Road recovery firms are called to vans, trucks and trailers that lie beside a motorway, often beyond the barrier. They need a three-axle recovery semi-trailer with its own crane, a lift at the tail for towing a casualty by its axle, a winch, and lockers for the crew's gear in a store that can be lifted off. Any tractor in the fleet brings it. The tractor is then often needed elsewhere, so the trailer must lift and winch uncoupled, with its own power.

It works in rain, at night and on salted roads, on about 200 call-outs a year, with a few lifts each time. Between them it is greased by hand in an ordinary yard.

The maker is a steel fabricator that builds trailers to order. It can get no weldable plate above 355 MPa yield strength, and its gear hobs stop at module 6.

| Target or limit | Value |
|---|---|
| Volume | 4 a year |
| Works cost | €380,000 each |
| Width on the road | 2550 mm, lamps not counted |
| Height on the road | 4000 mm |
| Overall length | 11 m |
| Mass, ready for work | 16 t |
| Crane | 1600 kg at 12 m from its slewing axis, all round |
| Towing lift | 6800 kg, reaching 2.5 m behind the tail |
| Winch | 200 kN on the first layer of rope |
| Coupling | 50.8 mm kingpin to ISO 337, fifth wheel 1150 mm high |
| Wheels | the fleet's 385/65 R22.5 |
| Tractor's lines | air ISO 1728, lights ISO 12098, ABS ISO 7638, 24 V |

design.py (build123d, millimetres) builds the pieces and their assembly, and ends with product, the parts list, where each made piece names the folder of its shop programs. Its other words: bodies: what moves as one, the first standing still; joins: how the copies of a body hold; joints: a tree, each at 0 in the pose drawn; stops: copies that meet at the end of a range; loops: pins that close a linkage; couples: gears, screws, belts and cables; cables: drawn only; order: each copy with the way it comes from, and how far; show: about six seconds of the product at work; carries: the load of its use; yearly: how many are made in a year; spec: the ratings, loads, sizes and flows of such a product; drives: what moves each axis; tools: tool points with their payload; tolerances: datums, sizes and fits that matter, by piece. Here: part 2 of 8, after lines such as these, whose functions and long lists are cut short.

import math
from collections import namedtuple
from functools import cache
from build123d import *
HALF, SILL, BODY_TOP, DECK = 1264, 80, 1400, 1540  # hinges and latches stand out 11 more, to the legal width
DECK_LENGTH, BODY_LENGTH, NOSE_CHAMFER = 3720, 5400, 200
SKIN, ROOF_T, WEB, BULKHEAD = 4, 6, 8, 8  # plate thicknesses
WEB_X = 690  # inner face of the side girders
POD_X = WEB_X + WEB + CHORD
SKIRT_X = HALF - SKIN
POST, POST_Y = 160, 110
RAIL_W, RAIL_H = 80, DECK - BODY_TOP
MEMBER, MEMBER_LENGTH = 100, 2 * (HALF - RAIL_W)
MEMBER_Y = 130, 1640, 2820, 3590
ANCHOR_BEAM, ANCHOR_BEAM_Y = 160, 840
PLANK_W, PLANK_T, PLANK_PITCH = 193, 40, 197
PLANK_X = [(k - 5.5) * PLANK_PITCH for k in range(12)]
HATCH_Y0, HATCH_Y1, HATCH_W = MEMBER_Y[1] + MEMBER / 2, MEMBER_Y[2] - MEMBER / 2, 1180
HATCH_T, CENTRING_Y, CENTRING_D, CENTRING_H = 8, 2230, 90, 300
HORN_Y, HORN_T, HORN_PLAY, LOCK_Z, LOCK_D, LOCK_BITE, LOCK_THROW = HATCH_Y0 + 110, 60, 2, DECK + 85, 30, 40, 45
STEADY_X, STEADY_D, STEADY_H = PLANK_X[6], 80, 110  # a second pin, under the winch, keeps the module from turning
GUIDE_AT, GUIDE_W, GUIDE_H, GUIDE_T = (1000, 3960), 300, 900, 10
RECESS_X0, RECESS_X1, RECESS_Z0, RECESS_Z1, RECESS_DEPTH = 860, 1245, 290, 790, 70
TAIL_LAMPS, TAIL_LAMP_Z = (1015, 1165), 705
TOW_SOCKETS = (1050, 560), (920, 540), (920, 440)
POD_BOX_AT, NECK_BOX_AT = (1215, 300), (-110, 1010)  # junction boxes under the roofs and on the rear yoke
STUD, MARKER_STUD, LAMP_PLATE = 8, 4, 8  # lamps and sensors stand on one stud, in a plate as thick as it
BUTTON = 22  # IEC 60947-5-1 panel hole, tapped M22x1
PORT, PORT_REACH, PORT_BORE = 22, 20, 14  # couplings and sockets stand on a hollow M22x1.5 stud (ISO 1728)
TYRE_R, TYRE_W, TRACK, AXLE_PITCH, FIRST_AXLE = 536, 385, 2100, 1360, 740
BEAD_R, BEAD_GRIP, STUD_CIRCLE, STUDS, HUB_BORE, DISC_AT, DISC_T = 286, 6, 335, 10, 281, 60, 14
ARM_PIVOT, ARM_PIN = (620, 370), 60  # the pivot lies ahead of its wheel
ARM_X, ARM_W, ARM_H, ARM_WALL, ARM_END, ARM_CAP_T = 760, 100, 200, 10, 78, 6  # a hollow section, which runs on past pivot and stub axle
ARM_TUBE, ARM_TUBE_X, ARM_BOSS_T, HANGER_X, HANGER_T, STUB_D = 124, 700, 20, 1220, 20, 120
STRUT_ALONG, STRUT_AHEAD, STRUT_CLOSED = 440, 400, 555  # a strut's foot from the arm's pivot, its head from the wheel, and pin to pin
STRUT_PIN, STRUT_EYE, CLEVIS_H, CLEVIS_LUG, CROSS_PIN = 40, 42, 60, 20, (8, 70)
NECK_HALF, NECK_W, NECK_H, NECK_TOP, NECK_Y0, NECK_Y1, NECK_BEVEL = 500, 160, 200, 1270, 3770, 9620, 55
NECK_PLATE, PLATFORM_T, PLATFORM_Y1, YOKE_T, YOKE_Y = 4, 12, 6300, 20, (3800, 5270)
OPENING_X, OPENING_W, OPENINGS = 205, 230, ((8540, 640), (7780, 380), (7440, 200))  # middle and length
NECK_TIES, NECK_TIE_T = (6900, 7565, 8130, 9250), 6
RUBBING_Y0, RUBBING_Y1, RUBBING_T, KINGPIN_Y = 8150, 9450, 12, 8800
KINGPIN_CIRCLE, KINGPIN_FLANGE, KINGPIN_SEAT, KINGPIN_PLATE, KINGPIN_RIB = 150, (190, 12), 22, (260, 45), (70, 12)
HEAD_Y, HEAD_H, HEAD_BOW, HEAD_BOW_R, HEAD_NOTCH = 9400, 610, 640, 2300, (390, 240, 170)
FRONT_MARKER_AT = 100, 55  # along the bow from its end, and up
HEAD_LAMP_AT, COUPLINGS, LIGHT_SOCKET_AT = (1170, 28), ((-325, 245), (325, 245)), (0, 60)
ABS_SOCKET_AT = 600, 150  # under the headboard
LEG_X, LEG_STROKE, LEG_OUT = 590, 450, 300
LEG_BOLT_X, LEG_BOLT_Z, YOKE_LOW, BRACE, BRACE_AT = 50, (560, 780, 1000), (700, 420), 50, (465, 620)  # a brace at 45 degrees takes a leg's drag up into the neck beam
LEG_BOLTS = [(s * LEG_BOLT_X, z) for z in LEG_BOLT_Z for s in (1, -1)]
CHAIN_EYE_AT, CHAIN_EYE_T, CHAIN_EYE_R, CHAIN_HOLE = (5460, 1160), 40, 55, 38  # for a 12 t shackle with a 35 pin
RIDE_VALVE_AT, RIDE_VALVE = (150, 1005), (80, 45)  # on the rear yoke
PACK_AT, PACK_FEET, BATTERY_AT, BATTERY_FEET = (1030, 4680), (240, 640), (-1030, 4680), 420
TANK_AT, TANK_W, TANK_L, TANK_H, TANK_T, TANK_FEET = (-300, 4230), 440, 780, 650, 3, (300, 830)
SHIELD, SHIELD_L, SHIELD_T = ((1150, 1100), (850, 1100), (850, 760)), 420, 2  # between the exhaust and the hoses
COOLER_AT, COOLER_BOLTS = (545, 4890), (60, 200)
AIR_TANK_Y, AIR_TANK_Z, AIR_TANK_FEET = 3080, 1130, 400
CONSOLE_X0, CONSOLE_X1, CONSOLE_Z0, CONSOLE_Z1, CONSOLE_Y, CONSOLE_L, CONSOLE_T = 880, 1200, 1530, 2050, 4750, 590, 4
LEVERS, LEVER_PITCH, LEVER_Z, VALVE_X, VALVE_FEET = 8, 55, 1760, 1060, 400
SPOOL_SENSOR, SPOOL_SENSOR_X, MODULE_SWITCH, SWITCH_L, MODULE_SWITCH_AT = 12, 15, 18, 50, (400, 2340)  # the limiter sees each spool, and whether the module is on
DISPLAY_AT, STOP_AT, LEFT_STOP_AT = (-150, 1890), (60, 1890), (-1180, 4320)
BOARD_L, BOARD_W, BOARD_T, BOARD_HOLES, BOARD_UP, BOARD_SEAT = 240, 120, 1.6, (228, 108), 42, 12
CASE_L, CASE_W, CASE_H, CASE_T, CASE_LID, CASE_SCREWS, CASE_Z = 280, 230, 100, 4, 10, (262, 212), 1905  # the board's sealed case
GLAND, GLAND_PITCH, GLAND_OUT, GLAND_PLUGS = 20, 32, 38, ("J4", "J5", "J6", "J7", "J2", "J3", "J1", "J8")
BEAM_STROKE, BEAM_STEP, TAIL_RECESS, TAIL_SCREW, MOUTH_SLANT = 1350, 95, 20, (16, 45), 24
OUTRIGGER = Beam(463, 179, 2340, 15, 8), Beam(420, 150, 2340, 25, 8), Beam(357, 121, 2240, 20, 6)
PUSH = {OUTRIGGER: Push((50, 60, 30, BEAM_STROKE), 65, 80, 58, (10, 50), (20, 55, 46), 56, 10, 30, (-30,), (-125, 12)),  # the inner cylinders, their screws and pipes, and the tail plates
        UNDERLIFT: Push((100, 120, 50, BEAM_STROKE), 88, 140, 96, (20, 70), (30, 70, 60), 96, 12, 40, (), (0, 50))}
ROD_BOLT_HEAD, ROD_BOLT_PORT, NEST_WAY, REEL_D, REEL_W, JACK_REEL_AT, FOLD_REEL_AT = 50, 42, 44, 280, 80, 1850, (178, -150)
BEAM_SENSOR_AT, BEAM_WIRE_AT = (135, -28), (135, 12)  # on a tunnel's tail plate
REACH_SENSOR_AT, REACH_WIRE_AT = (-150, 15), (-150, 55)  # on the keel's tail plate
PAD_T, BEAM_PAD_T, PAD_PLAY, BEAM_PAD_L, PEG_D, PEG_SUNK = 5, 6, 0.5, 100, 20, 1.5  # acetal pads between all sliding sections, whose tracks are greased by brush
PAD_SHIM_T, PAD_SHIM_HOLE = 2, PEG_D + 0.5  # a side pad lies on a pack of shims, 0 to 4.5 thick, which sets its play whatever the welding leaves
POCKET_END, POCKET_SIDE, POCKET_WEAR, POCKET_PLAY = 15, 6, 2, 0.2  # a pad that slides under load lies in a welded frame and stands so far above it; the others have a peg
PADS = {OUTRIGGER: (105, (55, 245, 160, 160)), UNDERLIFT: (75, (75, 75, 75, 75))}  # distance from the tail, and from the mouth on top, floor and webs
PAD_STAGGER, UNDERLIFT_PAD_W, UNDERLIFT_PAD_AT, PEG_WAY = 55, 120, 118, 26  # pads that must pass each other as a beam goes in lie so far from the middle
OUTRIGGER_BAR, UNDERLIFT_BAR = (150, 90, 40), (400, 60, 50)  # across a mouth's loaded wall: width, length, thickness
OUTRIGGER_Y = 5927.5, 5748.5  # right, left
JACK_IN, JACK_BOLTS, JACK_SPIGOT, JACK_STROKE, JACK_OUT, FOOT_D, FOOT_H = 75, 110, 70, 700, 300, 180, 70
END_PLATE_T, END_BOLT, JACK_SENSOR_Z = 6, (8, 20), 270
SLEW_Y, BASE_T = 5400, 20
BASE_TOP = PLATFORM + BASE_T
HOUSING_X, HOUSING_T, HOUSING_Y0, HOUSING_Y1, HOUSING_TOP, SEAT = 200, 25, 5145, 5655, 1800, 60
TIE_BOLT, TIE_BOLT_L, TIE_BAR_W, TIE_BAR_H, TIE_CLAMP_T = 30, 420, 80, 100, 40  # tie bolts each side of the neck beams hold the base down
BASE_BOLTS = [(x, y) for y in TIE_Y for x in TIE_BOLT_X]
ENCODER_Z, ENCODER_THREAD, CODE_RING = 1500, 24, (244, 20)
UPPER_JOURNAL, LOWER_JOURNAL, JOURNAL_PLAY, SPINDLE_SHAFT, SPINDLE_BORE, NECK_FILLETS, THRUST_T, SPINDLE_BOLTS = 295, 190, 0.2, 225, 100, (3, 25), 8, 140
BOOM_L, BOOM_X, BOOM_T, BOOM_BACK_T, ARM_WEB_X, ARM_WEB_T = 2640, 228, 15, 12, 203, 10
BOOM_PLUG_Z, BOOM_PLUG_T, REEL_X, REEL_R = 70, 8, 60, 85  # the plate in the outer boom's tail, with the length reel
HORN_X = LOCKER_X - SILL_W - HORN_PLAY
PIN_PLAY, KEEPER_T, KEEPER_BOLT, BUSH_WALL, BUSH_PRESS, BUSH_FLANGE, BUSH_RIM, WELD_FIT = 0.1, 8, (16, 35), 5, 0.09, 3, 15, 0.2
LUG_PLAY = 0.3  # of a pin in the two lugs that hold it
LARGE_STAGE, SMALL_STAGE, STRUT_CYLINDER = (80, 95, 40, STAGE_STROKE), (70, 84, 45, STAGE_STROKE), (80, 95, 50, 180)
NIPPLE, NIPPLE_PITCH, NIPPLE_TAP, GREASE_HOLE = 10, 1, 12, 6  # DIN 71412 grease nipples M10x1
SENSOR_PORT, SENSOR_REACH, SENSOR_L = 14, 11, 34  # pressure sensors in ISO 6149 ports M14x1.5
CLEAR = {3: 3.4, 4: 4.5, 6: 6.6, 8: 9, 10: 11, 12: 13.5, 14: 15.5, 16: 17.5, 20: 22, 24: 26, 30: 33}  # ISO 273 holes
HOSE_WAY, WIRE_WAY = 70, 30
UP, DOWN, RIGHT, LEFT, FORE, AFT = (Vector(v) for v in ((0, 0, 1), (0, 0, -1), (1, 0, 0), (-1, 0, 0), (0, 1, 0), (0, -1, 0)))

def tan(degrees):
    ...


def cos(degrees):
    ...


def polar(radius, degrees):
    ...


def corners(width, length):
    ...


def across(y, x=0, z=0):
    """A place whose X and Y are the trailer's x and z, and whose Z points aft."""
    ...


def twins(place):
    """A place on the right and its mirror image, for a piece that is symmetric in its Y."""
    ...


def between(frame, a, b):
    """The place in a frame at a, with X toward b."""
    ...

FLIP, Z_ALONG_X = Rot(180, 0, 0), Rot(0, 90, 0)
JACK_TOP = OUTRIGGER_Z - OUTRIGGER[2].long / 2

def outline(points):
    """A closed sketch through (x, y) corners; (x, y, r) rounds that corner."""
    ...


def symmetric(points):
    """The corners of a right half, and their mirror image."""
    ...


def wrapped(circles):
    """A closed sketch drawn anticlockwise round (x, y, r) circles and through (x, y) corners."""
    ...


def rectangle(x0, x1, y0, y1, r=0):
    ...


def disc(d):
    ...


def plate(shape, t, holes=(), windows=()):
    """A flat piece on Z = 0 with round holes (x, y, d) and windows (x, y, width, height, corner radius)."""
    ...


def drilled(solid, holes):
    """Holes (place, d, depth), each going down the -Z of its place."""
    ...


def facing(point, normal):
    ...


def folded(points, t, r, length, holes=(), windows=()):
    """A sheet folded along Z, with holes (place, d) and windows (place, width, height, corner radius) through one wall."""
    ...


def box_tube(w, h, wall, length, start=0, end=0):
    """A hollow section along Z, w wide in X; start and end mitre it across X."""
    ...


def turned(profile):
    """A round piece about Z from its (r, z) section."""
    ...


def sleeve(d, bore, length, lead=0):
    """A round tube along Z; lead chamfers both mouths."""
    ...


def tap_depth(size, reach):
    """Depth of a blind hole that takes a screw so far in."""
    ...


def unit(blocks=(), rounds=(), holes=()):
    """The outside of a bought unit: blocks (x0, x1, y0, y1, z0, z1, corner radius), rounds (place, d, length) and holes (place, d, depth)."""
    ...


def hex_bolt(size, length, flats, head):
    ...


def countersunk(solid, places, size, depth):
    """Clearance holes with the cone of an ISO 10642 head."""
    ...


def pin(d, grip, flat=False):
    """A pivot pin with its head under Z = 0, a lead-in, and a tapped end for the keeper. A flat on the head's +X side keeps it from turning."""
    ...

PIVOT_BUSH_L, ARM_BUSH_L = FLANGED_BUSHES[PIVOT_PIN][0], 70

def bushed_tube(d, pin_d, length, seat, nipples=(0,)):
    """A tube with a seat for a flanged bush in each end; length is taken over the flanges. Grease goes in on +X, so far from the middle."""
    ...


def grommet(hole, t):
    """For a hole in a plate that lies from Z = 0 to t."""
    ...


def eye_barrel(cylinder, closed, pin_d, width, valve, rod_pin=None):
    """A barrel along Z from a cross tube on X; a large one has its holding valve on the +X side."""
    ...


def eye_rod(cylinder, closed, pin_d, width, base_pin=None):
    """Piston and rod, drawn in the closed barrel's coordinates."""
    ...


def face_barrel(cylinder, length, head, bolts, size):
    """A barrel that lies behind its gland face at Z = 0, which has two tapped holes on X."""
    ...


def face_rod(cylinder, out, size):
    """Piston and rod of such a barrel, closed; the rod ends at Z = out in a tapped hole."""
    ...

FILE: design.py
def make_tail_return():
    return plate(rectangle(SKIN, POST_Y + 30, SILL, BODY_TOP - ROOF_T), SKIN)


TRAY_X0 = POD_X + SKIN


def lamp_recess(ports, left):
    """A channel behind the tail panel, folded along the trailer's width from its left end."""
    back, low, high = RECESS_DEPTH + LAMP_PLATE, RECESS_Z0 - LAMP_PLATE, RECESS_Z1 + LAMP_PLATE
    line = [(SKIN, low), (back, low), (back, high), (SKIN, high)]
    holes = [(facing((RECESS_DEPTH, z, SKIRT_X - x if left else x - TRAY_X0), LEFT), d) for x, z, d in [(*at, PORT) for at in ports] + [(x, TAIL_LAMP_Z, STUD) for x in TAIL_LAMPS]]
    return folded(line, LAMP_PLATE, 12, SKIRT_X - TRAY_X0, holes)


def make_right_lamp_recess():
    return lamp_recess(TOW_SOCKETS, False)


def make_left_lamp_recess():
    return lamp_recess((), True)


# ---------------------------------------------------------------- deck


def make_side_rail():
    return box_tube(RAIL_W, RAIL_H, 5, DECK_LENGTH - RAIL_W, -45, 45)


def make_end_rail():
    return box_tube(RAIL_W, RAIL_H, 5, 2 * HALF - RAIL_W, -45, 45)


def make_deck_member():
    tube = box_tube(MEMBER, MEMBER, 6, MEMBER_LENGTH)
    return drilled(tube, [(facing((0, MEMBER / 2, MEMBER_LENGTH / 2 + x), FORE), 6, 6) for x in PLANK_X])


def make_centring_member():
    return box_tube(MEMBER, MEMBER, 6, 2 * POD_X)


def make_anchor_beam():
    """With the seat of the steady pin."""
    return drilled(box_tube(ANCHOR_BEAM, ANCHOR_BEAM, 10, 2 * WEB_X), [(facing((0, ANCHOR_BEAM / 2, WEB_X + STEADY_X), FORE), STEADY_D + WELD_FIT, ANCHOR_BEAM)])


def plank(y0, y1):
    """A board along Z, which runs aft from y1."""
    board = plate(rectangle(-PLANK_W / 2, PLANK_W / 2, -PLANK_T, 0), y1 - y0)
    return countersunk(board, [facing((0, 0, y1 - y), FORE) for y in MEMBER_Y if y0 < y < y1], 6, PLANK_T)


PLANK_ENDS = RAIL_W + 2, HATCH_Y0 - 2, HATCH_Y1 + 2, DECK_LENGTH - RAIL_W - 2


def make_long_plank():
    return plank(PLANK_ENDS[0], PLANK_ENDS[3])


def make_rear_plank():
    return plank(*PLANK_ENDS[:2])


def make_pin_plank():
    return drilled(make_rear_plank(), [(facing((0, 0, PLANK_ENDS[1] - ANCHOR_BEAM_Y), FORE), STEADY_D + 6, PLANK_T)])


def make_front_plank():
    return plank(*PLANK_ENDS[2:])


def make_hatch():
    line = [(HATCH_Y1, BODY_TOP + 30), (HATCH_Y1, DECK), (HATCH_Y0, DECK), (HATCH_Y0, BODY_TOP + 30)]
    switches = [(facing((MODULE_SWITCH_AT[1], DECK, HATCH_W / 2 + s * MODULE_SWITCH_AT[0]), FORE), MODULE_SWITCH) for s in (1, -1)]
    return folded(line, HATCH_T, 14, HATCH_W, [(facing((CENTRING_Y, DECK, HATCH_W / 2), FORE), CENTRING_D + WELD_FIT), *switches])


def make_centring_pin():
    r = CENTRING_D / 2
    return turned([(0, -PLANK_T), (r, -PLANK_T), (r, 140), (15, CENTRING_H), (0, CENTRING_H)])


def make_steady_pin():
    r, low = STEADY_D / 2, BODY_TOP - ANCHOR_BEAM - DECK
    return turned([(0, low), (r, low), (r, 45), (15, STEADY_H), (0, STEADY_H)])


def make_guide_horn():
    """Its edge leads the module's sill down, and has an open-ended hole for the lock's bolt, through which water drains."""
    shape = outline([(-160, 0), (HATCH_W / 2 - HORN_X - 2, 0), (0, 15), (0, 140), (-50, 240, 10), (-85, 240, 10), (-85, 40, 20), (-160, 40)])
    return drilled(plate(shape, HORN_T), [(facing((0, LOCK_Z - DECK, HORN_T / 2), RIGHT), LOCK_D + 2, 100)])


def make_guide_cone():
    return plate(outline(symmetric([(GUIDE_W / 2, 0), (GUIDE_W / 2 - 50, 150), (GUIDE_T, GUIDE_H)])), GUIDE_T)


def make_guide_fin():
    return plate(outline([(GUIDE_T / 2, 0), (GUIDE_W / 2, 0), (GUIDE_W / 2 - 50, 150), (1.5 * GUIDE_T, GUIDE_H - 40), (GUIDE_T / 2, GUIDE_H - 40)]), GUIDE_T)


# ---------------------------------------------------------------- gooseneck and headboard

NECK_LOW = NECK_TOP - NECK_H
NECK_GAP = NECK_HALF - NECK_W
YOKE_WAY = 0, NECK_TOP - 110
TANK_WAY, PLATFORM_WAY, SPINDLE_WAY = (TANK_AT[0] + 100, 4350), (125, 4645, 360, 280, 30), (0, YOKE_Y[1] + 390, 480, 780, 100)


def make_neck_beam():
    return box_tube(NECK_H, NECK_W, 12, NECK_Y1 - NECK_Y0, 0, NECK_BEVEL)


def make_neck_tie():
    return plate(rectangle(-NECK_GAP, NECK_GAP, NECK_LOW, NECK_TOP), NECK_TIE_T, windows=[(*YOKE_WAY, 300, 90, 40)])


def make_neck_nose():
    return plate(rectangle(0, NECK_H / cos(NECK_BEVEL) - 12, -NECK_HALF, NECK_HALF), 6)


def yoke(low, holes):
    half = [(NECK_GAP, NECK_TOP), (NECK_GAP, NECK_LOW), (NECK_HALF, NECK_LOW), (NECK_HALF, NECK_TOP), (WEB_X, NECK_TOP), (WEB_X, low), (WEB_X - 150, low, 40), (200, 900, 150)]
    return plate(outline(symmetric(half)), YOKE_T, holes, [(*YOKE_WAY, 400, 120, 50)])


def make_rear_yoke():
    return yoke(YOKE_LOW[0], [(*NECK_BOX_AT, STUD)])


def make_yoke():
    return yoke(YOKE_LOW[1], [(s * LEG_X + x, z, CLEAR[20]) for s in (1, -1) for x, z in LEG_BOLTS])


def make_chain_eye():
    """In the corner of girder and yoke, it reaches ahead of the pods. Its chain holds the trailer against the winch."""
    (y, z), root = CHAIN_EYE_AT, YOKE_Y[1]
    return plate(wrapped([(root, z - 90), (y, z, CHAIN_EYE_R), (root, z + 90)]), CHAIN_EYE_T, [(y, z, CHAIN_HOLE)])


def make_leg_brace():
    return box_tube(BRACE, BRACE, 5, (NECK_LOW - BRACE_AT[1]) / cos(45), 45, -45)


def make_ride_valve():
    """Each side's check valve holds its struts' oil, and the second hose of that side opens it to let the body down."""
    half, t = RIDE_VALVE[0] / 2, RIDE_VALVE[1]
    return unit([(-half, half, -half, half, 0, t, 4)])


def make_platform():
    shape = outline(symmetric([(WEB_X, DECK_LENGTH), (WEB_X, PLATFORM_Y1 - 120, 40), (NECK_HALF, PLATFORM_Y1)]))
    holes = [(*p, CLEAR[TIE_BOLT]) for p in BASE_BOLTS] + [(*TANK_WAY, 2 * HOSE_WAY)]
    holes += [(TANK_AT[0] + x, TANK_AT[1] + y, 12) for x, y in corners(*TANK_FEET)]
    holes += [(COOLER_AT[0] + COOLER_BOLTS[0], COOLER_AT[1] + s * COOLER_BOLTS[1] / 2, CLEAR[12]) for s in (1, -1)]
    return plate(shape, PLATFORM_T, holes, [PLATFORM_WAY, SPINDLE_WAY])


NECK_END, HEAD_WAY = NECK_Y1 + NECK_H / 2 * tan(NECK_BEVEL), 120


def make_neck_plate():
    openings = [(s * OPENING_X, y, OPENING_W, length, 80) for s in (1, -1) for y, length in OPENINGS]
    return plate(rectangle(-NECK_HALF + 10, NECK_HALF - 10, PLATFORM_Y1, NECK_END), NECK_PLATE, [(0, HEAD_Y + HEAD_WAY, HOSE_WAY + 30)], openings)


KINGPIN_BOLTS = [polar(KINGPIN_CIRCLE / 2, 45 * k) for k in range(8)]


def make_rubbing_plate():
    return plate(rectangle(-NECK_HALF + 20, NECK_HALF - 20, RUBBING_Y0, RUBBING_Y1, 40), RUBBING_T, [(0, KINGPIN_Y, KINGPIN_PLATE[0] + WELD_FIT)])


def make_kingpin_plate():
    """The weld-in seat that is sold with the pin; Z = 0 is the rubbing plate's underside."""
    (d, h), r = KINGPIN_PLATE, KINGPIN_FLANGE[0] / 2 + 0.1
    blank = turned([(r, 0), (d / 2, 0), (d / 2, h), (0, h), (0, KINGPIN_SEAT), (r, KINGPIN_SEAT)])
    return drilled(blank, [(Pos(x, y, h), 14, h - KINGPIN_SEAT) for x, y in KINGPIN_BOLTS])


def make_kingpin():
    # ISO 337: 73 collar, 50.8 neck, 71.4 end, 84 under the plate
    (d, t), top = KINGPIN_FLANGE, KINGPIN_SEAT
    blank = turned([(0, -84), (33.7, -84), (35.7, -82), (35.7, -70), (25.4, -70, 3), (25.4, -35, 3), (36.5, -35), (36.5, top - t, 8), (d / 2, top - t), (d / 2, top), (0, top)])
    return drilled(blank, [(Pos(x, y, top), CLEAR[14], t) for x, y in KINGPIN_BOLTS])


def make_kingpin_rib():
    return plate(rectangle(-NECK_GAP, NECK_GAP, 0, KINGPIN_RIB[0]), KINGPIN_RIB[1])


def make_headboard_back():
    x, w, h = HEAD_NOTCH
    return plate(outline(symmetric([(x - w / 2, SKIN), (x - w / 2, h), (x + w / 2, h), (x + w / 2, SKIN), (HALF, SKIN), (HALF, HEAD_H - LAMP_PLATE)])), SKIN)


BOW_END, BOW = 16, [(HALF, 2 * SKIN), (0, HEAD_BOW), (-HALF, 2 * SKIN)]
FRONT_MARKERS = twins(between(Pos(), *BOW[:2]) * across(0, *FRONT_MARKER_AT))


def make_headboard_bow():
    return folded(BOW, SKIN, HEAD_BOW_R, HEAD_H - SKIN - LAMP_PLATE, [(place, MARKER_STUD) for place in FRONT_MARKERS])


def headboard_plan():
    return outline([(HALF, 0), (HALF, BOW_END), (0, HEAD_BOW + 8, HEAD_BOW_R), (-HALF, BOW_END), (-HALF, 0)])


def make_headboard_floor():
    return plate(headboard_plan(), SKIN, [(0, HEAD_WAY, HOSE_WAY), (*ABS_SOCKET_AT, PORT)])


def make_headboard_lid():
    return plate(headboard_plan(), LAMP_PLATE, [(*at, PORT) for at in (*COUPLINGS, LIGHT_SOCKET_AT)] + [(s * HEAD_LAMP_AT[0], HEAD_LAMP_AT[1], STUD) for s in (1, -1)])


# ---------------------------------------------------------------- running gear

ARM_TUBE_L = HANGER_X - 2 - ARM_TUBE_X
ARM_L = math.dist(ARM_PIVOT, (0, TYRE_R))
ARM_GRIP = HANGER_X + HANGER_T - WEB_X + ARM_BOSS_T
CLEVIS_W = STRUT_EYE + 2 + 2 * CLEVIS_LUG


def make_trailing_arm():
    """Along Z, from its pivot's end."""
    holes = [(facing((ARM_W / 2, 0, ARM_END + z), RIGHT), d + WELD_FIT, ARM_W) for z, d in ((0, ARM_TUBE), (ARM_L, STUB_D))]
    return drilled(box_tube(ARM_W, ARM_H, ARM_WALL, ARM_L + 2 * ARM_END), holes)


def make_arm_cap():
    return plate(rectangle(4 - ARM_W / 2, ARM_W / 2 - 4, 4 - ARM_H / 2, ARM_H / 2 - 4, 16), ARM_CAP_T)


def make_arm_tube():
    return bushed_tube(ARM_TUBE, ARM_PIN, ARM_TUBE_L, ARM_BUSH_L)


def make_arm_boss():
    return plate(disc(130), ARM_BOSS_T, [(0, 0, ARM_PIN + LUG_PLAY)])


def make_arm_pin():
    return pin(ARM_PIN, ARM_GRIP, True)


def make_strut_barrel():
    """With its port block and its gas accumulator on the +Y side; its stroke sensor lies inside."""
    with BuildPart() as part:
        add(eye_barrel(STRUT_CYLINDER, STRUT_CLOSED, STRUT_PIN, STRUT_EYE, False))
        add(unit([(-30, 30, 42, 135, 85, 145, 5)]))
        with Locations((0, 100, 145)):
            add(turned([(0, 0), (20, 0), (20, 10), (48, 10, 20), (48, 200, 35), (0, 200)]))
    return part.part


def make_strut_rod():
    return eye_rod(STRUT_CYLINDER, STRUT_CLOSED, STRUT_PIN, STRUT_EYE)


CROSS_PIN_AT = facing((0, CROSS_PIN[1] / 2, (CLEVIS_W - CLEVIS_LUG) / 2), FORE)


def make_strut_clevis():
    """About its pin's axis Z, with its foot toward +X."""
    lug = plate(wrapped([(0, 0, 32), (CLEVIS_H - 12, -40), (CLEVIS_H - 12, 40)]), CLEVIS_LUG, [(0, 0, STRUT_PIN)])
    with BuildPart() as part:
        add(unit([(CLEVIS_H - 12, CLEVIS_H, -50, 50, -CLEVIS_W / 2, CLEVIS_W / 2, 0)]))
        with Locations((0, 0, -CLEVIS_W / 2), (0, 0, CLEVIS_W / 2 - CLEVIS_LUG)):
            add(lug)
    return drilled(part.part, [(CROSS_PIN_AT, *CROSS_PIN)])


def make_clevis_pin():
    r, end = (STRUT_PIN - PIN_PLAY) / 2, CLEVIS_W / 2
    return drilled(turned([(0, -end), (r - 1, -end), (r, 3 - end), (r, end), (0, end)]), [(CROSS_PIN_AT, *CROSS_PIN)])


ARM_FACE = ARM_X + ARM_W / 2 - TRACK / 2
CHAMBER_D, CHAMBER_L, CHAMBER_X, CHAMBER_UP = 170, 250, 790, 302  # a type 16/24 spring-brake chamber lies along the trailer, in the hollow beside the tyre's bead
WHEEL_STUDS = [polar(STUD_CIRCLE / 2, 360 / STUDS * k) for k in range(STUDS)]


def make_stub_axle():
    """Stub axle with the drum brake's back plate and shoes, and its spring-brake chamber toward +X."""
    spigot, chamber = STUB_D / 2, CHAMBER_X - TRACK / 2
    with BuildPart() as part:
        add(turned([(0, ARM_FACE - ARM_W), (spigot, ARM_FACE - ARM_W), (spigot, ARM_FACE), (90, ARM_FACE), (90, -215), (215, -215), (215, -205), (205, -205), (205, -30), (60, -30), (60, 0), (50, 0), (50, 110), (60, 110), (60, 125), (0, 125)]))
        add(unit([(145, CHAMBER_UP - 60, -30, 30, chamber, -210, 5)], [(facing((CHAMBER_UP, -CHAMBER_L / 2, chamber), FORE), CHAMBER_D, CHAMBER_L)]))
    return part.part


def make_hub():
    with BuildPart() as part:
        add(turned([(210, -200), (228, -200), (228, -10), (195, 30), (195, DISC_AT), (HUB_BORE / 2 - 0.1, DISC_AT), (HUB_BORE / 2 - 0.1, DISC_AT + 20), (100, 95), (85, 150), (70, 170), (0, 170), (0, 130), (65, 130), (65, 109.9), (50.05, 109.9), (50.05, 0.1), (70, 0.1), (70, -20), (210, -20)]))
        with Locations(*[(x, y, DISC_AT) for x, y in WHEEL_STUDS]):
            Cylinder(11, 50, align=(Align.CENTER, Align.CENTER, Align.MIN))
    return part.part


def make_rim():
    r, top = BEAD_R, DISC_AT + DISC_T
    section = [(HUB_BORE / 2, DISC_AT), (205, DISC_AT), (250, 10), (250, -60), (r - 8, -100), (r - 8, -158), (r + 14, -158), (r + 14, -150), (r, -150), (r, -95), (258, -55), (258, 40), (r, 95), (r, 150), (r + 14, 150), (r + 14, 158),
               (r - 8, 158), (r - 8, 98), (250, 44), (250, 30), (210, top), (HUB_BORE / 2, top)]
    return drilled(turned(section), [(Pos(x, y, top), 26, DISC_T) for x, y in WHEEL_STUDS])


def make_tyre():
    w = TYRE_W / 2
    grooves = [p for z in (-105, -35, 35, 105) for p in ((TYRE_R, z - 6), (TYRE_R - 14, z - 5), (TYRE_R - 14, z + 5), (TYRE_R, z + 6))]
    toe = BEAD_R - BEAD_GRIP
    return turned([(toe, -150), (BEAD_R + 16, -150), (410, -w - 8, 150), (TYRE_R, -w + 25, 30), *grooves, (TYRE_R, w - 25, 30), (410, w + 8, 150), (BEAD_R + 16, 150), (toe, 150),
                   (toe, 120), (410, w - 25), (TYRE_R - 35, w - 55), (TYRE_R - 35, 55 - w), (410, 25 - w), (toe, -120)])


def make_wheel_nut():
    with BuildPart() as part:
        Cylinder(23, 7, align=(Align.CENTER, Align.CENTER, Align.MIN))
        with BuildSketch():
            RegularPolygon(16, 6, major_radius=False)
        extrude(amount=27)
        Hole(11)
    return part.part


LEG_Y, LEG_TOP, LEG_LOW = YOKE_Y[1] + 80, 1050, LEG_OUT + 40


def leg_tube(outside):
    """A leg's outer tube, about its axis and the road, bored for its foot."""
    with BuildPart() as part:
        add(outside)
        add(turned([(0, LEG_LOW), (45.05, LEG_LOW), (45.05, LEG_LOW + 120), (54, LEG_LOW + 120), (54, LEG_LOW + 180 + LEG_STROKE), (0, LEG_LOW + 180 + LEG_STROKE)]), mode=Mode.SUBTRACT)
    return part.part


def make_landing_leg():
    return leg_tube(unit([(-70, 70, -70, 70, LEG_LOW, LEG_TOP, 12), (-80, 80, -80, -55, LEG_BOLT_Z[0] - 40, LEG_TOP, 0)], holes=[(facing((x, -80, z), AFT), 20, 24) for x, z in LEG_BOLTS]))


def make_neck_leg():
    """With its top plate under a neck beam, and its gear and crank toward +X; its load sensor lies inside."""
    blocks = [(-70, 70, -70, 70, LEG_LOW, NECK_LOW - 10, 12), (-78, 78, -95, 95, NECK_LOW - 15, NECK_LOW, 0), (60, 110, -60, 60, 850, 1000, 5), (160, 175, -15, 15, 730, 940, 5)]
    return leg_tube(unit(blocks, [(facing((105, 0, 925), RIGHT), 25, 65), (facing((170, 0, 745), RIGHT), 28, 100)]))


def make_landing_foot():
    piston = LEG_LOW + 120 + LEG_STROKE - LEG_OUT
    return turned([(0, 0), (95, 0), (95, 12), (45, 38), (45, piston), (53.95, piston), (53.95, piston + 60), (0, piston + 60)])


# ---------------------------------------------------------------- lamps and fittings, bought


def on_stud(profile, size=STUD, reach=8):
    """A round fitting on Z = 0 with its stud below."""
    return turned([(0, -reach), (size / 2, -reach), (size / 2, 0), *profile])


def on_port(profile):
    """A round fitting whose line comes in through its stud."""
    return drilled(on_stud(profile, PORT, PORT_REACH), [(Pos(0, 0, -PORT_REACH) * FLIP, PORT_BORE, PORT_REACH + 15)])


def make_tail_lamp():
    return on_stud([(70, 0), (70, 35), (60, 48), (0, 52)])


def make_side_marker():
    return on_stud([(40, 0), (36, 6), (0, 9)], MARKER_STUD)


def make_stalk_lamp():
    return on_stud([(22, 0), (14, 20), (28, 28), (32, 45), (26, 65), (0, 72)], MARKER_STUD)


def make_trailer_socket():
    return on_port([(42, 0), (42, 45), (36, 55), (0, 55)])


def make_air_coupling():
    return on_port([(16, 0), (16, 25), (26, 30), (26, 50), (14, 62), (0, 64)])


def make_junction_box():
    return on_stud([(40, 0), (40, 42), (36, 46), (0, 46)], reach=ROOF_T)


def make_work_lamp():
    return unit([(-48, 48, -48, 48, 0, 55, 8)], [(FLIP, STUD, 8)])


def make_head_lamp():
    return unit([(-55, 55, -22, 22, 15, 115, 8)], [(Pos(0, 0, -8), STUD, 8), (Pos(), 30, 15)])


def make_marker_board():
    return plate(rectangle(-100, 100, -275, 275, 5), 2)  # ECE 70


def make_triangle_reflector():
    return plate(outline([(-55, 0, 4), (55, 0, 4), (0, 95, 4)]), 6)


def make_number_plate():
    return plate(rectangle(-170, 170, -105, 105, 10), 2)


def make_stop_button():
    return on_stud([(16, 0), (16, 14), (22, 16), (22, 28), (14, 34), (0, 35)], BUTTON, 30)


def make_display():
    return unit([(-85, 85, -70, 70, 0, 18, 10)], [(FLIP, BUTTON, 30)])


def make_sensor():
    return on_stud([(28, 0), (28, 28), (24, 32), (0, 32)])


def make_pressure_sensor():
    return on_stud([(11, 0), (11, SENSOR_L - 4), (7, SENSOR_L), (0, SENSOR_L)], SENSOR_PORT, SENSOR_REACH)


def make_spool_sensor():
    return on_stud([(10, 0), (10, SENSOR_L), (0, SENSOR_L)], SPOOL_SENSOR, SENSOR_REACH)


def make_module_switch():
    """Its face lies just under the deck, where the module's centring plate comes down."""
    return on_stud([(14, 0), (14, 5), (9, 5), (9, SWITCH_L), (0, SWITCH_L)], MODULE_SWITCH, HATCH_T - 1)


def make_beam_sensor():
    return on_stud([(38, 0), (38, 44), (32, 50), (0, 50)])


def make_grease_nipple():
    return on_stud([(6, 0), (6, 4), (2.5, 5), (2.5, 8), (3.3, 9), (3.3, 11), (0, 12.5)], NIPPLE, 6)


def make_signal_lamp():
    return unit(rounds=[(FLIP, STUD, 8), (Pos(), 30, 25), (facing((0, -80, 45), FORE), 50, 160)])


def make_length_reel():
    return on_stud([(20, 0), (20, 8), (REEL_R, 8), (REEL_R, 50), (30, 58), (0, 58)])


def make_slew_sensor():
    """Its nose reaches to 2 mm from the code ring."""
    return on_stud([(22, 0), (22, 28), (18, 32), (0, 32)], ENCODER_THREAD, SLEW_Y - HOUSING_Y0 - CODE_RING[0] / 2 - 2)


def make_code_ring():
    """Slipped onto the spindle and bonded with retaining compound."""
    return sleeve(CODE_RING[0], SPINDLE_SHAFT + 0.2, CODE_RING[1], 1)


@cache
def make_grommet():
    return grommet(HOSE_WAY, WEB)


def make_sheet_grommet():
    return grommet(HOSE_WAY, SKIN)


def make_wire_grommet():
    return grommet(WIRE_WAY, ARM_WEB_T)


# ---------------------------------------------------------------- power pack, tank and console


def make_power_pack():
    """Diesel engine, radiator, tandem pump and skid."""
    blocks = [(-170, 170, -400, 400, 0, 60, 20), (-150, 150, -180, 250, 60, 520, 30), (-110, 110, -160, 230, 520, 700, 30), (-190, 190, 310, 400, 60, 800, 10)]
    rounds = [(facing((0, -180, 260), AFT), 320, 80), (facing((0, -260, 260), AFT), 140, 150), (facing((0, 250, 450), FORE), 340, 60), (facing((0, -200, 755), FORE), 130, 400)]
    return unit(blocks, rounds, [(Pos(x, y) * FLIP, 12, 30) for x, y in corners(*PACK_FEET)])


def make_heat_shield():
    return folded(SHIELD, SHIELD_T, 3, SHIELD_L)


def make_battery_box():
    return unit([(-150, 150, -290, 290, 0, 270, 15)], [(Pos(0, s * 200, 270), 24, 20) for s in (1, -1)], [(Pos(0, s * BATTERY_FEET / 2) * FLIP, 12, 30) for s in (1, -1)])


def make_air_tank():
    """Along X, with its straps' feet on Z = 0."""
    feet = [(s * AIR_TANK_FEET / 2 - 25, s * AIR_TANK_FEET / 2 + 25, -60, 60, 0, 60, 5) for s in (1, -1)]
    with BuildPart() as part:
        add(unit(feet))
        with Locations(Pos(-350, 0, 155) * Rot(0, 90, 0)):
            add(turned([(0, 0), (123, 0, 70), (123, 700, 70), (0, 700)]))
    return drilled(part.part, [(Pos(s * AIR_TANK_FEET / 2, 0) * FLIP, 12, 28) for s in (1, -1)])


def make_oil_cooler():
    bolts = [(Pos(COOLER_BOLTS[0], s * COOLER_BOLTS[1] / 2) * FLIP, 12, 30) for s in (1, -1)]
    return unit([(-140, 140, -140, 140, 0, 790, 15)], [(facing((0, -140, 560), AFT), 250, 50)], bolts)


TANK_FLOOR, TANK_LID, FILLER_D, FILLER_Y, OUTLET_D, OUTLET_L = 6, 8, 80, 250, 50, 120
TANK_OUTLET = TANK_WAY[0] - TANK_AT[0], TANK_WAY[1] - TANK_AT[1]


def make_tank_floor():
    return plate(rectangle(-TANK_W / 2 - 10, TANK_W / 2 + 10, -TANK_L / 2 - 50, TANK_L / 2 + 50, 15), TANK_FLOOR, [(*p, CLEAR[12]) for p in corners(*TANK_FEET)] + [(*TANK_OUTLET, OUTLET_D)])


def make_tank_wall():
    x, y = TANK_W / 2, TANK_L / 2
    return folded([(-x + TANK_T, -y), (x, -y), (x, y)], TANK_T, 6, TANK_H)


def make_tank_lid():
    return plate(rectangle(-TANK_W / 2 - 6, TANK_W / 2 + 6, -TANK_L / 2 - 6, TANK_L / 2 + 6, 10), TANK_LID, [(0, s * FILLER_Y, 30) for s in (1, -1)])


def make_tank_filter():
    return on_stud([(FILLER_D / 2, 0), (FILLER_D / 2, 30), (FILLER_D / 2 - 8, 40), (0, 40)], 30, 160)


def make_tank_valve():
    """Drawn open, below its weld-in neck."""
    body = [(20, -OUTLET_L), (25, -OUTLET_L), (25, -95), (42, -90), (42, -30), (32, -25), (32, 0), (OUTLET_D / 2, 0), (OUTLET_D / 2, TANK_FLOOR), (20, TANK_FLOOR)]
    return turned(body)


CONSOLE_LIP, CONSOLE_SCREWS, CONSOLE_WAY = 60, (60, CONSOLE_L - 60), (96, CONSOLE_L - 50, 10)
CONSOLE_WAY_X = CONSOLE_X0 + 68
CONSOLE_FRONT, CONSOLE_ROOF = CONSOLE_X1 - CONSOLE_T, CONSOLE_Z1 - CONSOLE_T
CONSOLE_Y1 = CONSOLE_Y + CONSOLE_L / 2
CONSOLE_LOW_SCREW, CONSOLE_TOP_SCREW = CONSOLE_Z0 + 42, CONSOLE_X0 + 42


def make_console_shell():
    """Floor and back, folded along Z, which runs aft."""
    line = [(CONSOLE_X0 + CONSOLE_LIP, CONSOLE_ROOF), (CONSOLE_X0, CONSOLE_ROOF), (CONSOLE_X0, CONSOLE_Z0), (CONSOLE_FRONT, CONSOLE_Z0), (CONSOLE_FRONT, CONSOLE_Z0 + CONSOLE_LIP)]
    holes = [(facing(p, n), 4) for z in CONSOLE_SCREWS for p, n in (((CONSOLE_FRONT, CONSOLE_LOW_SCREW, z), RIGHT), ((CONSOLE_TOP_SCREW, CONSOLE_ROOF, z), FORE))]
    holes += [(facing((VALVE_X, CONSOLE_Z0, CONSOLE_L / 2 + s * VALVE_FEET / 2), AFT), CLEAR[10]) for s in (1, -1)]
    holes += [(facing((CONSOLE_X0, CASE_Z + v, CONSOLE_L / 2 + u), LEFT), CLEAR[6]) for u, v in corners(*CASE_SCREWS)]
    way = Location(Plane((CONSOLE_WAY_X, CONSOLE_Z0, CONSOLE_L / 2), RIGHT, AFT))
    return folded(line, CONSOLE_T, 6, CONSOLE_L, holes, [(way, *CONSOLE_WAY)])


def make_console_grommet():
    width, length, r = CONSOLE_WAY
    with BuildPart() as part:
        for z, t, grow in ((-3, 3, 2), (0, CONSOLE_T, 0), (CONSOLE_T, 3, 2)):
            with BuildSketch(Plane.XY.offset(z)):
                RectangleRounded(width + 2 * grow, length + 2 * grow, r + grow)
                RectangleRounded(width - 8, length - 8, r - 4, mode=Mode.SUBTRACT)
            extrude(amount=t)
    return part.part

def make_console_end():
    shape = outline([(CONSOLE_X0, BODY_TOP), (CONSOLE_X1 - 90, BODY_TOP), (CONSOLE_X1 - 90, CONSOLE_Z0 - 10), (CONSOLE_X1, CONSOLE_Z0 - 10), (CONSOLE_X1, CONSOLE_Z1 - 70), (CONSOLE_X1 - 70, CONSOLE_Z1), (CONSOLE_X0, CONSOLE_Z1)])
    return plate(shape, SKIN)


def make_console_cover():
    length = CONSOLE_L - 2
    line = [(CONSOLE_X1, CONSOLE_Z0 + 15), (CONSOLE_X1, CONSOLE_Z1 - 70), (CONSOLE_X1 - 70, CONSOLE_Z1), (CONSOLE_X0 + 15, CONSOLE_Z1)]
    holes = [(facing(p, n), CLEAR[4]) for z in CONSOLE_SCREWS for p, n in (((CONSOLE_X1, CONSOLE_LOW_SCREW, z - 1), RIGHT), ((CONSOLE_TOP_SCREW, CONSOLE_Z1, z - 1), FORE))]
    holes += [(facing((CONSOLE_X1, z, length / 2 - y), RIGHT), BUTTON) for y, z in (DISPLAY_AT, STOP_AT)]
    slot = Location(Plane((CONSOLE_X1, LEVER_Z, length / 2), UP, RIGHT))
    return folded(line, CONSOLE_T, 6, length, holes, [(slot, LEVERS * LEVER_PITCH + 10, 70, 8)])


VALVE_Z, PORT_Z = CONSOLE_Z0 + CONSOLE_T, 1640
LEVER_Y = [(k - (LEVERS - 1) / 2) * LEVER_PITCH for k in range(LEVERS)]
SPOOL_PORTS = [Pos(SPOOL_SENSOR_X, y, LEVER_Z - VALVE_Z + 25) for y in LEVER_Y]


def make_valve_bank():
    """Sections side by side along Y, each with its solenoid and spool cap; the ports look down from a manifold behind them."""
    top = LEVER_Z - VALVE_Z
    blocks = [(-55, 55, -250, 250, 0, 150, 6), (-120, 0, -250, 250, PORT_Z - VALVE_Z, 150, 6)] + [(-30, 60, y - 22, y + 22, 150, top + 25, 5) for y in LEVER_Y]
    return unit(blocks, [(facing((55, y, 90), RIGHT), 40, 60) for y in LEVER_Y], [(Pos(0, s * VALVE_FEET / 2) * FLIP, 10, 28) for s in (1, -1)] + [(facing((60, y, top), RIGHT), 10, 20) for y in LEVER_Y]
                + [(place, SPOOL_SENSOR, SENSOR_REACH + 3) for place in SPOOL_PORTS])


def make_valve_lever():
    return turned([(0, -15), (5, -15), (5, 0), (7, 0), (7, 65), (17, 72), (17, 100), (10, 108), (0, 108)])


def make_driver_board():
    return plate(rectangle(-BOARD_L / 2, BOARD_L / 2, -BOARD_W / 2, BOARD_W / 2), BOARD_T, [(*p, 3.2) for p in corners(*BOARD_HOLES)])


GLAND_U = {plug: (k - (len(GLAND_PLUGS) - 1) / 2) * GLAND_PITCH for k, plug in enumerate(GLAND_PLUGS)}
GLANDS = [facing((u, -CASE_W / 2, GLAND_OUT), AFT) for u in GLAND_U.values()]
BOARD_SEATS = [(u, v + BOARD_UP) for u, v in corners(*BOARD_HOLES)]


def make_controller_case():
    """With its back on Z = 0; no screw's hole goes through to the inside."""
    x, y, posts = CASE_L / 2, CASE_W / 2, corners(*CASE_SCREWS)
    with BuildPart() as part:
        add(plate(rectangle(-x, x, -y, y, 8), CASE_H))
        with Locations((0, 0, CASE_T)):
            add(plate(rectangle(CASE_T - x, x - CASE_T, CASE_T - y, y - CASE_T, 4), CASE_H), mode=Mode.SUBTRACT)
        for points, d, top in ((posts, 15, CASE_H), (BOARD_SEATS, 9, BOARD_SEAT)):
            with BuildSketch():
                with Locations(*points):
                    Circle(d / 2)
            extrude(amount=top)
    holes = [(Pos(*at) * FLIP, 6, 14) for at in posts] + [(Pos(*at, CASE_H), 4, 12) for at in posts] + [(Pos(*at, BOARD_SEAT), 3, 9) for at in BOARD_SEATS]
    return drilled(part.part, holes + [(place, GLAND, CASE_T) for place in GLANDS])


def make_controller_lid():
    """Its gasket lies in a groove of its face."""
    x, y = CASE_L / 2, CASE_W / 2
    with BuildPart() as part:
        add(plate(rectangle(-x, x, -y, y, 8), CASE_LID, [(*at, CLEAR[4]) for at in corners(*CASE_SCREWS)]))
        add(plate(rectangle(18 - x, x - 18, 18 - y, y - 18, 8), CASE_LID - CASE_T), mode=Mode.SUBTRACT)
    return part.part


def make_cable_gland():
    return turned([(6.5, -8), (GLAND / 2, -8), (GLAND / 2, 0), (13, 0), (13, 18), (10, 24), (6.5, 24)])


# ---------------------------------------------------------------- nested beams of outriggers and underlift


def wall_ways(sizes):
    """Outward from the top, the floor and the two webs."""
    return (RIGHT, LEFT, FORE, AFT) if sizes is OUTRIGGER else (FORE, AFT, LEFT, RIGHT)


def width_and_height(sizes, k):
    return (sizes[k].short, sizes[k].long) if sizes is OUTRIGGER else (sizes[k].long, sizes[k].short)


def wall_places(sizes, k):
    """On the outside of each wall of beam k, at its tail, with X along the beam and Z outward."""
    width, height = width_and_height(sizes, k)
    return [Location(Plane(way * across_it / 2, UP, way)) for way, across_it in zip(wall_ways(sizes), (height, height, width, width))]


def wall_thickness(beam, j):
    return beam.flange if j < 2 else beam.web


def stagger(sizes, at_mouth):
    """Of the pads on an outrigger's webs: up at the mouth, down at the tail."""
    return PAD_STAGGER * (1 if at_mouth else -1) * (sizes is OUTRIGGER)


def pad_kind(sizes, k, at_mouth, j):
    """An outrigger slides unloaded. The underlift slides under load, which bears on the floor of a mouth and on the top of a tail."""
    if sizes is OUTRIGGER and j < 2:
        return "Outrigger pad" if k + at_mouth == 1 else "Outrigger end pad"
    return "Underlift pad" if j == at_mouth else "Side pad"


def pad_places(sizes, k, at_mouth, j):
    """Pads stand out from a beam's tail and in from its mouth, one on each wall, or a pair beside the webs."""
    beam, (from_tail, from_mouth) = sizes[k], PADS[sizes]
    offsets = (UNDERLIFT_PAD_AT, -UNDERLIFT_PAD_AT) if pad_kind(sizes, k, at_mouth, j) == "Underlift pad" else [(0, 0, 1, -1)[j] * stagger(sizes, at_mouth)]
    return [wall_places(sizes, k)[j] * (Pos(beam.length - from_mouth[j], v, -wall_thickness(beam, j)) * FLIP if at_mouth else Pos(from_tail, v)) for v in offsets]


def pocket(length, width, pad_t):
    """The frame round a pad, about its middle; the end bars take the pad's drag."""
    x, y = length / 2 + POCKET_END, width / 2 + POCKET_SIDE
    return plate(rectangle(-x, x, -y, y, 3), pad_t - POCKET_WEAR, windows=[(0, 0, length + 2 * POCKET_PLAY, width + 2 * POCKET_PLAY, 5)])


def pocket_pad(length, width, t):
    return plate(rectangle(-length / 2, length / 2, -width / 2, width / 2, 5), t)


def beam_pad(sizes, k):
    """As wide as beam k, so that it bears over the webs. Pads are skimmed to the gap that the welded boxes leave."""
    half = width_and_height(sizes, k)[0] / 2
    return plate(rectangle(-BEAM_PAD_L / 2, BEAM_PAD_L / 2, -half, half, 5), BEAM_PAD_T, [(0, 0, PEG_D)])


def make_side_pad():
    return plate(disc(BEAM_PAD_L), BEAM_PAD_T - PAD_SHIM_T, [(0, 0, PEG_D)])


def make_pad_shim():
    """The pack is made up to the measured gap between the boxes, and drawn as one leaf."""
    return plate(disc(BEAM_PAD_L), PAD_SHIM_T, [(0, 0, PAD_SHIM_HOLE)])


def mouth_bar(width, length, t):
    """Welded across the wall that a mouth's loaded pad presses on, before the pads go in."""
    return plate(rectangle(0, length, 0, t), width)


def tail_screws(sizes, k, j):
    """On the top (j = 0) or the floor (1) of beam k."""
    push = PUSH[sizes]
    return [wall_places(sizes, k)[j] * Pos(TAIL_RECESS + push.plate / 2, (-v, v)[j]) for v in push.screws]


def beam_wall(sizes, k, j, holes=(), screws=()):
    """The top (j = 0), the floor (1) or a web (2) of beam k, where it stands in the beam; holes are (along, across, d) on it."""
    beam, place, (width, height) = sizes[k], wall_places(sizes, k)[j], width_and_height(sizes, k)
    t, slant = wall_thickness(beam, j), tan(MOUTH_SLANT) * (sizes is OUTRIGGER and k < 2)
    ends = beam.length, round(beam.length - (height - 2 * beam.flange) * slant)
    half, (upper, lower) = (height / 2 - beam.flange, ends) if j == 2 else (width / 2, (ends[j],) * 2)
    from_tail, from_mouth = PADS[sizes]
    pegs = [(from_tail, stagger(sizes, False) * (j == 2), PEG_D)] * (k > 0) + [(beam.length - from_mouth[j], stagger(sizes, True) * (j == 2), PEG_D)] * (k < 2)
    with BuildPart() as part:
        add(place * Pos(0, 0, -t) * plate(outline([(0, -half), (lower, -half), (upper, half), (0, half)]), t, [*pegs, *holes]))
    return countersunk(part.part, [*tail_screws(sizes, k, j), *screws], TAIL_SCREW[0], t) if j < 2 and sizes is OUTRIGGER else part.part


def push_x(sizes, k):
    """Where the cylinder that pushes beam k lies on the long side."""
    return PUSH[sizes].offset * (1 if k == 1 else -1)


def tail_plate(sizes, k):
    """It carries the beam's own cylinder and anchors the rod of the next. An outrigger's is screwed in; the underlift's takes the towing force, and is welded in all round."""
    push, beam, (size, length) = PUSH[sizes], sizes[k], TAIL_SCREW
    x, y = (beam.long / 2 - beam.flange, beam.short / 2 - beam.web - 1) if sizes is OUTRIGGER else (beam.long / 2 - beam.web, beam.short / 2 - beam.flange)
    one, two, rod_hole = push_x(sizes, 1), push_x(sizes, 2), CLEAR[push.rod_bolt[0]]
    holes = [(*push.way, NEST_WAY), ((one, 0, rod_hole), (two, 0, rod_hole), (one, 0, push.cylinder[1] + 6))[k]]
    if k:
        holes += [(push_x(sizes, k), 0, push.cylinder[2] + 4)] + [(push_x(sizes, k) + s * push.bolts / 2, 0, CLEAR[push.gland_screw[0]]) for s in (1, -1)]
    holes += [(one, s * push.ports / 2, push.pipe + 4) for s in (1, -1)] * (k == 1)
    sensor, wire = (BEAM_SENSOR_AT, BEAM_WIRE_AT) if sizes is OUTRIGGER else (REACH_SENSOR_AT, REACH_WIRE_AT)
    holes += [(*wire, 10)] * (k < 2) + [(*sensor, STUD)] * (k == 0)
    screws = [Pos(0, 0, -TAIL_RECESS) * place * Pos(0, 0, -beam.flange) for j in (0, 1) for place in tail_screws(sizes, k, j)]
    return drilled(plate(rectangle(-x, x, -y, y, 6), push.plate, holes), [(place, size, tap_depth(size, length - beam.flange)) for place in screws])


def push_barrel(sizes):
    """Its oil comes through two ways in the rod, and goes on to the next cylinder from two ports of the gland face."""
    push = PUSH[sizes]
    barrel = face_barrel(push.cylinder, BEAM_STROKE + 150, push.head, push.bolts, push.gland_screw[0])
    return drilled(barrel, [(Pos(0, s * push.ports / 2), push.pipe, 15) for s in (1, -1)])


def push_rod(sizes):
    return face_rod(PUSH[sizes].cylinder, BEAM_STEP, PUSH[sizes].rod_bolt[0])


def rod_bolt(sizes):
    """The hollow bolt that is sold with a cylinder. It anchors the rod, and each of the rod's two ways has a port on its top and one in its flank; those not used are plugged."""
    size, length, flats = PUSH[sizes].rod_bolt
    ports = [place for s in (1, -1) for place in (Pos(0, s * flats / 5, ROD_BOLT_HEAD), Rot(0, 0, s * 30) * facing((flats / 2, 0, ROD_BOLT_PORT), RIGHT))]
    return drilled(hex_bolt(size, length, flats, ROD_BOLT_HEAD), [(place, 12, 6) for place in ports])


def make_outrigger_tunnel():
    return beam_wall(OUTRIGGER, 0, 2)


def make_tunnel_top():
    return beam_wall(OUTRIGGER, 0, 0)


def make_tunnel_floor():
    return beam_wall(OUTRIGGER, 0, 1)


def make_outrigger_beam():
    return beam_wall(OUTRIGGER, 1, 2)


def make_beam_top():
    return beam_wall(OUTRIGGER, 1, 0)


def make_beam_floor():
    return beam_wall(OUTRIGGER, 1, 1)


END_BEAM = OUTRIGGER[2]
JACK_AT, REEL_BAR_AT = END_BEAM.length - JACK_IN, REEL_D / 2 + 15
END_BOLTS = [Pos(s * (END_BEAM.long - END_BEAM.flange) / 2, 0) for s in (1, -1)]
REEL_SCREWS = [place * Pos(JACK_REEL_AT + REEL_BAR_AT, 0) for place in wall_places(OUTRIGGER, 2)[:2]]


def make_outrigger_end_beam():
    return beam_wall(OUTRIGGER, 2, 2)


def end_beam_flange(j, holes=()):
    """With the seat of the jack's spigot, a screw of the hose reel, and a tapped hole in its end for the end plate."""
    flange = beam_wall(OUTRIGGER, 2, j, [(JACK_AT, 0, JACK_SPIGOT + LUG_PLAY), *holes], REEL_SCREWS[j:j + 1])
    return drilled(flange, [(Pos(0, 0, END_BEAM.length) * END_BOLTS[j], END_BOLT[0], tap_depth(END_BOLT[0], END_BOLT[1] - END_PLATE_T))])


def make_end_beam_top():
    return end_beam_flange(0)


def make_end_beam_floor():
    return end_beam_flange(1, [(JACK_AT + s * JACK_BOLTS / 2, -v, 12) for s, v in JACK_BOLT_SIDES])


def make_outrigger_end_plate():
    """It comes off, to give room for a spanner at the jack's ports."""
    x, y = END_BEAM.long / 2, END_BEAM.short / 2
    return plate(rectangle(-x, x, -y, y, 5), END_PLATE_T, [(place.position.X, 0, CLEAR[END_BOLT[0]]) for place in END_BOLTS])


def make_outrigger_pad():
    return beam_pad(OUTRIGGER, 1)


def make_outrigger_end_pad():
    return beam_pad(OUTRIGGER, 2)


def make_outrigger_mouth_bar():
    """The peg of the pad under it goes in and comes out through its hole."""
    width, _, t = OUTRIGGER_BAR
    return drilled(mouth_bar(*OUTRIGGER_BAR), [(facing((PADS[OUTRIGGER][1][0], t, width / 2), FORE), PEG_WAY, t)])


def make_tunnel_tail_plate():
    return tail_plate(OUTRIGGER, 0)


def make_beam_tail_plate():
    return tail_plate(OUTRIGGER, 1)


def make_end_beam_tail_plate():
    return tail_plate(OUTRIGGER, 2)


def make_outrigger_barrel():
    return push_barrel(OUTRIGGER)


def make_outrigger_rod():
    return push_rod(OUTRIGGER)


def make_outrigger_rod_bolt():
    return rod_bolt(OUTRIGGER)


def hose_reel(foot):
    """A closed spring reel about Y, on a foot."""
    return unit([foot], [(facing((0, -REEL_W / 2, 0), FORE), REEL_D, REEL_W)])


REEL_BAR, REEL_TAP = END_BEAM.long / 2 - END_BEAM.flange, 32


def make_jack_hose_reel():
    """Its foot is a bar between the end beam's flanges."""
    reel = hose_reel((-REEL_BAR, REEL_BAR, -REEL_W / 2, REEL_W / 2, REEL_BAR_AT - 20, REEL_BAR_AT + 15, 0))
    return drilled(reel, [(facing((s * REEL_BAR, 0, REEL_BAR_AT), RIGHT * s), TAIL_SCREW[0], REEL_TAP) for s in (1, -1)])


JACK_LOW, JACK_FLANGE = FOOT_H + JACK_OUT + 20, 20
JACK_BOLT_SIDES = (1, 25), (-1, -25)
JACK_SENSOR = facing((JACK_SPIGOT / 2, 0, JACK_SENSOR_Z), RIGHT)


def make_jack_barrel():
    """From its flange at Z = 0 down, with the knuckle that holds the check valve, and a spigot up through the beam, whose ports look outboard, to +X."""
    low, bore = JACK_LOW - JACK_TOP, JACK_LOW - JACK_TOP + 60
    with BuildPart() as part:
        add(unit([(-72, 72, -50, 50, -JACK_FLANGE, 0, 10), (-40, 40, -50, 50, -110, -JACK_FLANGE, 5)], [(facing((0, -80, -75), FORE), 84, 160), (Pos(), JACK_SPIGOT, END_BEAM.long - 1)]))
        add(turned([(0, low), (68, low), (68, -120), (40, -90), (0, -90)]))
        add(turned([(0, low), (52.05, low), (52.05, bore), (60, bore), (60, bore + JACK_STROKE + 50), (0, bore + JACK_STROKE + 50)]), mode=Mode.SUBTRACT)
    return drilled(part.part, [(Pos(s * JACK_BOLTS / 2, v), CLEAR[12], JACK_FLANGE) for s, v in JACK_BOLT_SIDES] + [(JACK_SENSOR, SENSOR_PORT, SENSOR_REACH + 3)])


def make_jack_rod():
    """From the foot's top at Z = 0 up."""
    piston = JACK_LOW - FOOT_H + 60 + JACK_STROKE - JACK_OUT
    return drilled(turned([(0, 0), (52, 0), (52, piston), (59.95, piston), (59.95, piston + 50), (0, piston + 50)]), [(FLIP, 20, 45)])


def make_jack_foot():
    r = FOOT_D / 2
    return turned([(16.5, 0), (r, 0), (r, 15), (55, 35), (55, FOOT_H), (CLEAR[20] / 2, FOOT_H), (CLEAR[20] / 2, 35), (16.5, 35)])


# ---------------------------------------------------------------- crane base and slew drive

TUNNEL_TOP = BASE_TOP + OUTRIGGER[0].long
TUNNEL_FRONT = OUTRIGGER_Y[0] + OUTRIGGER[0].short / 2
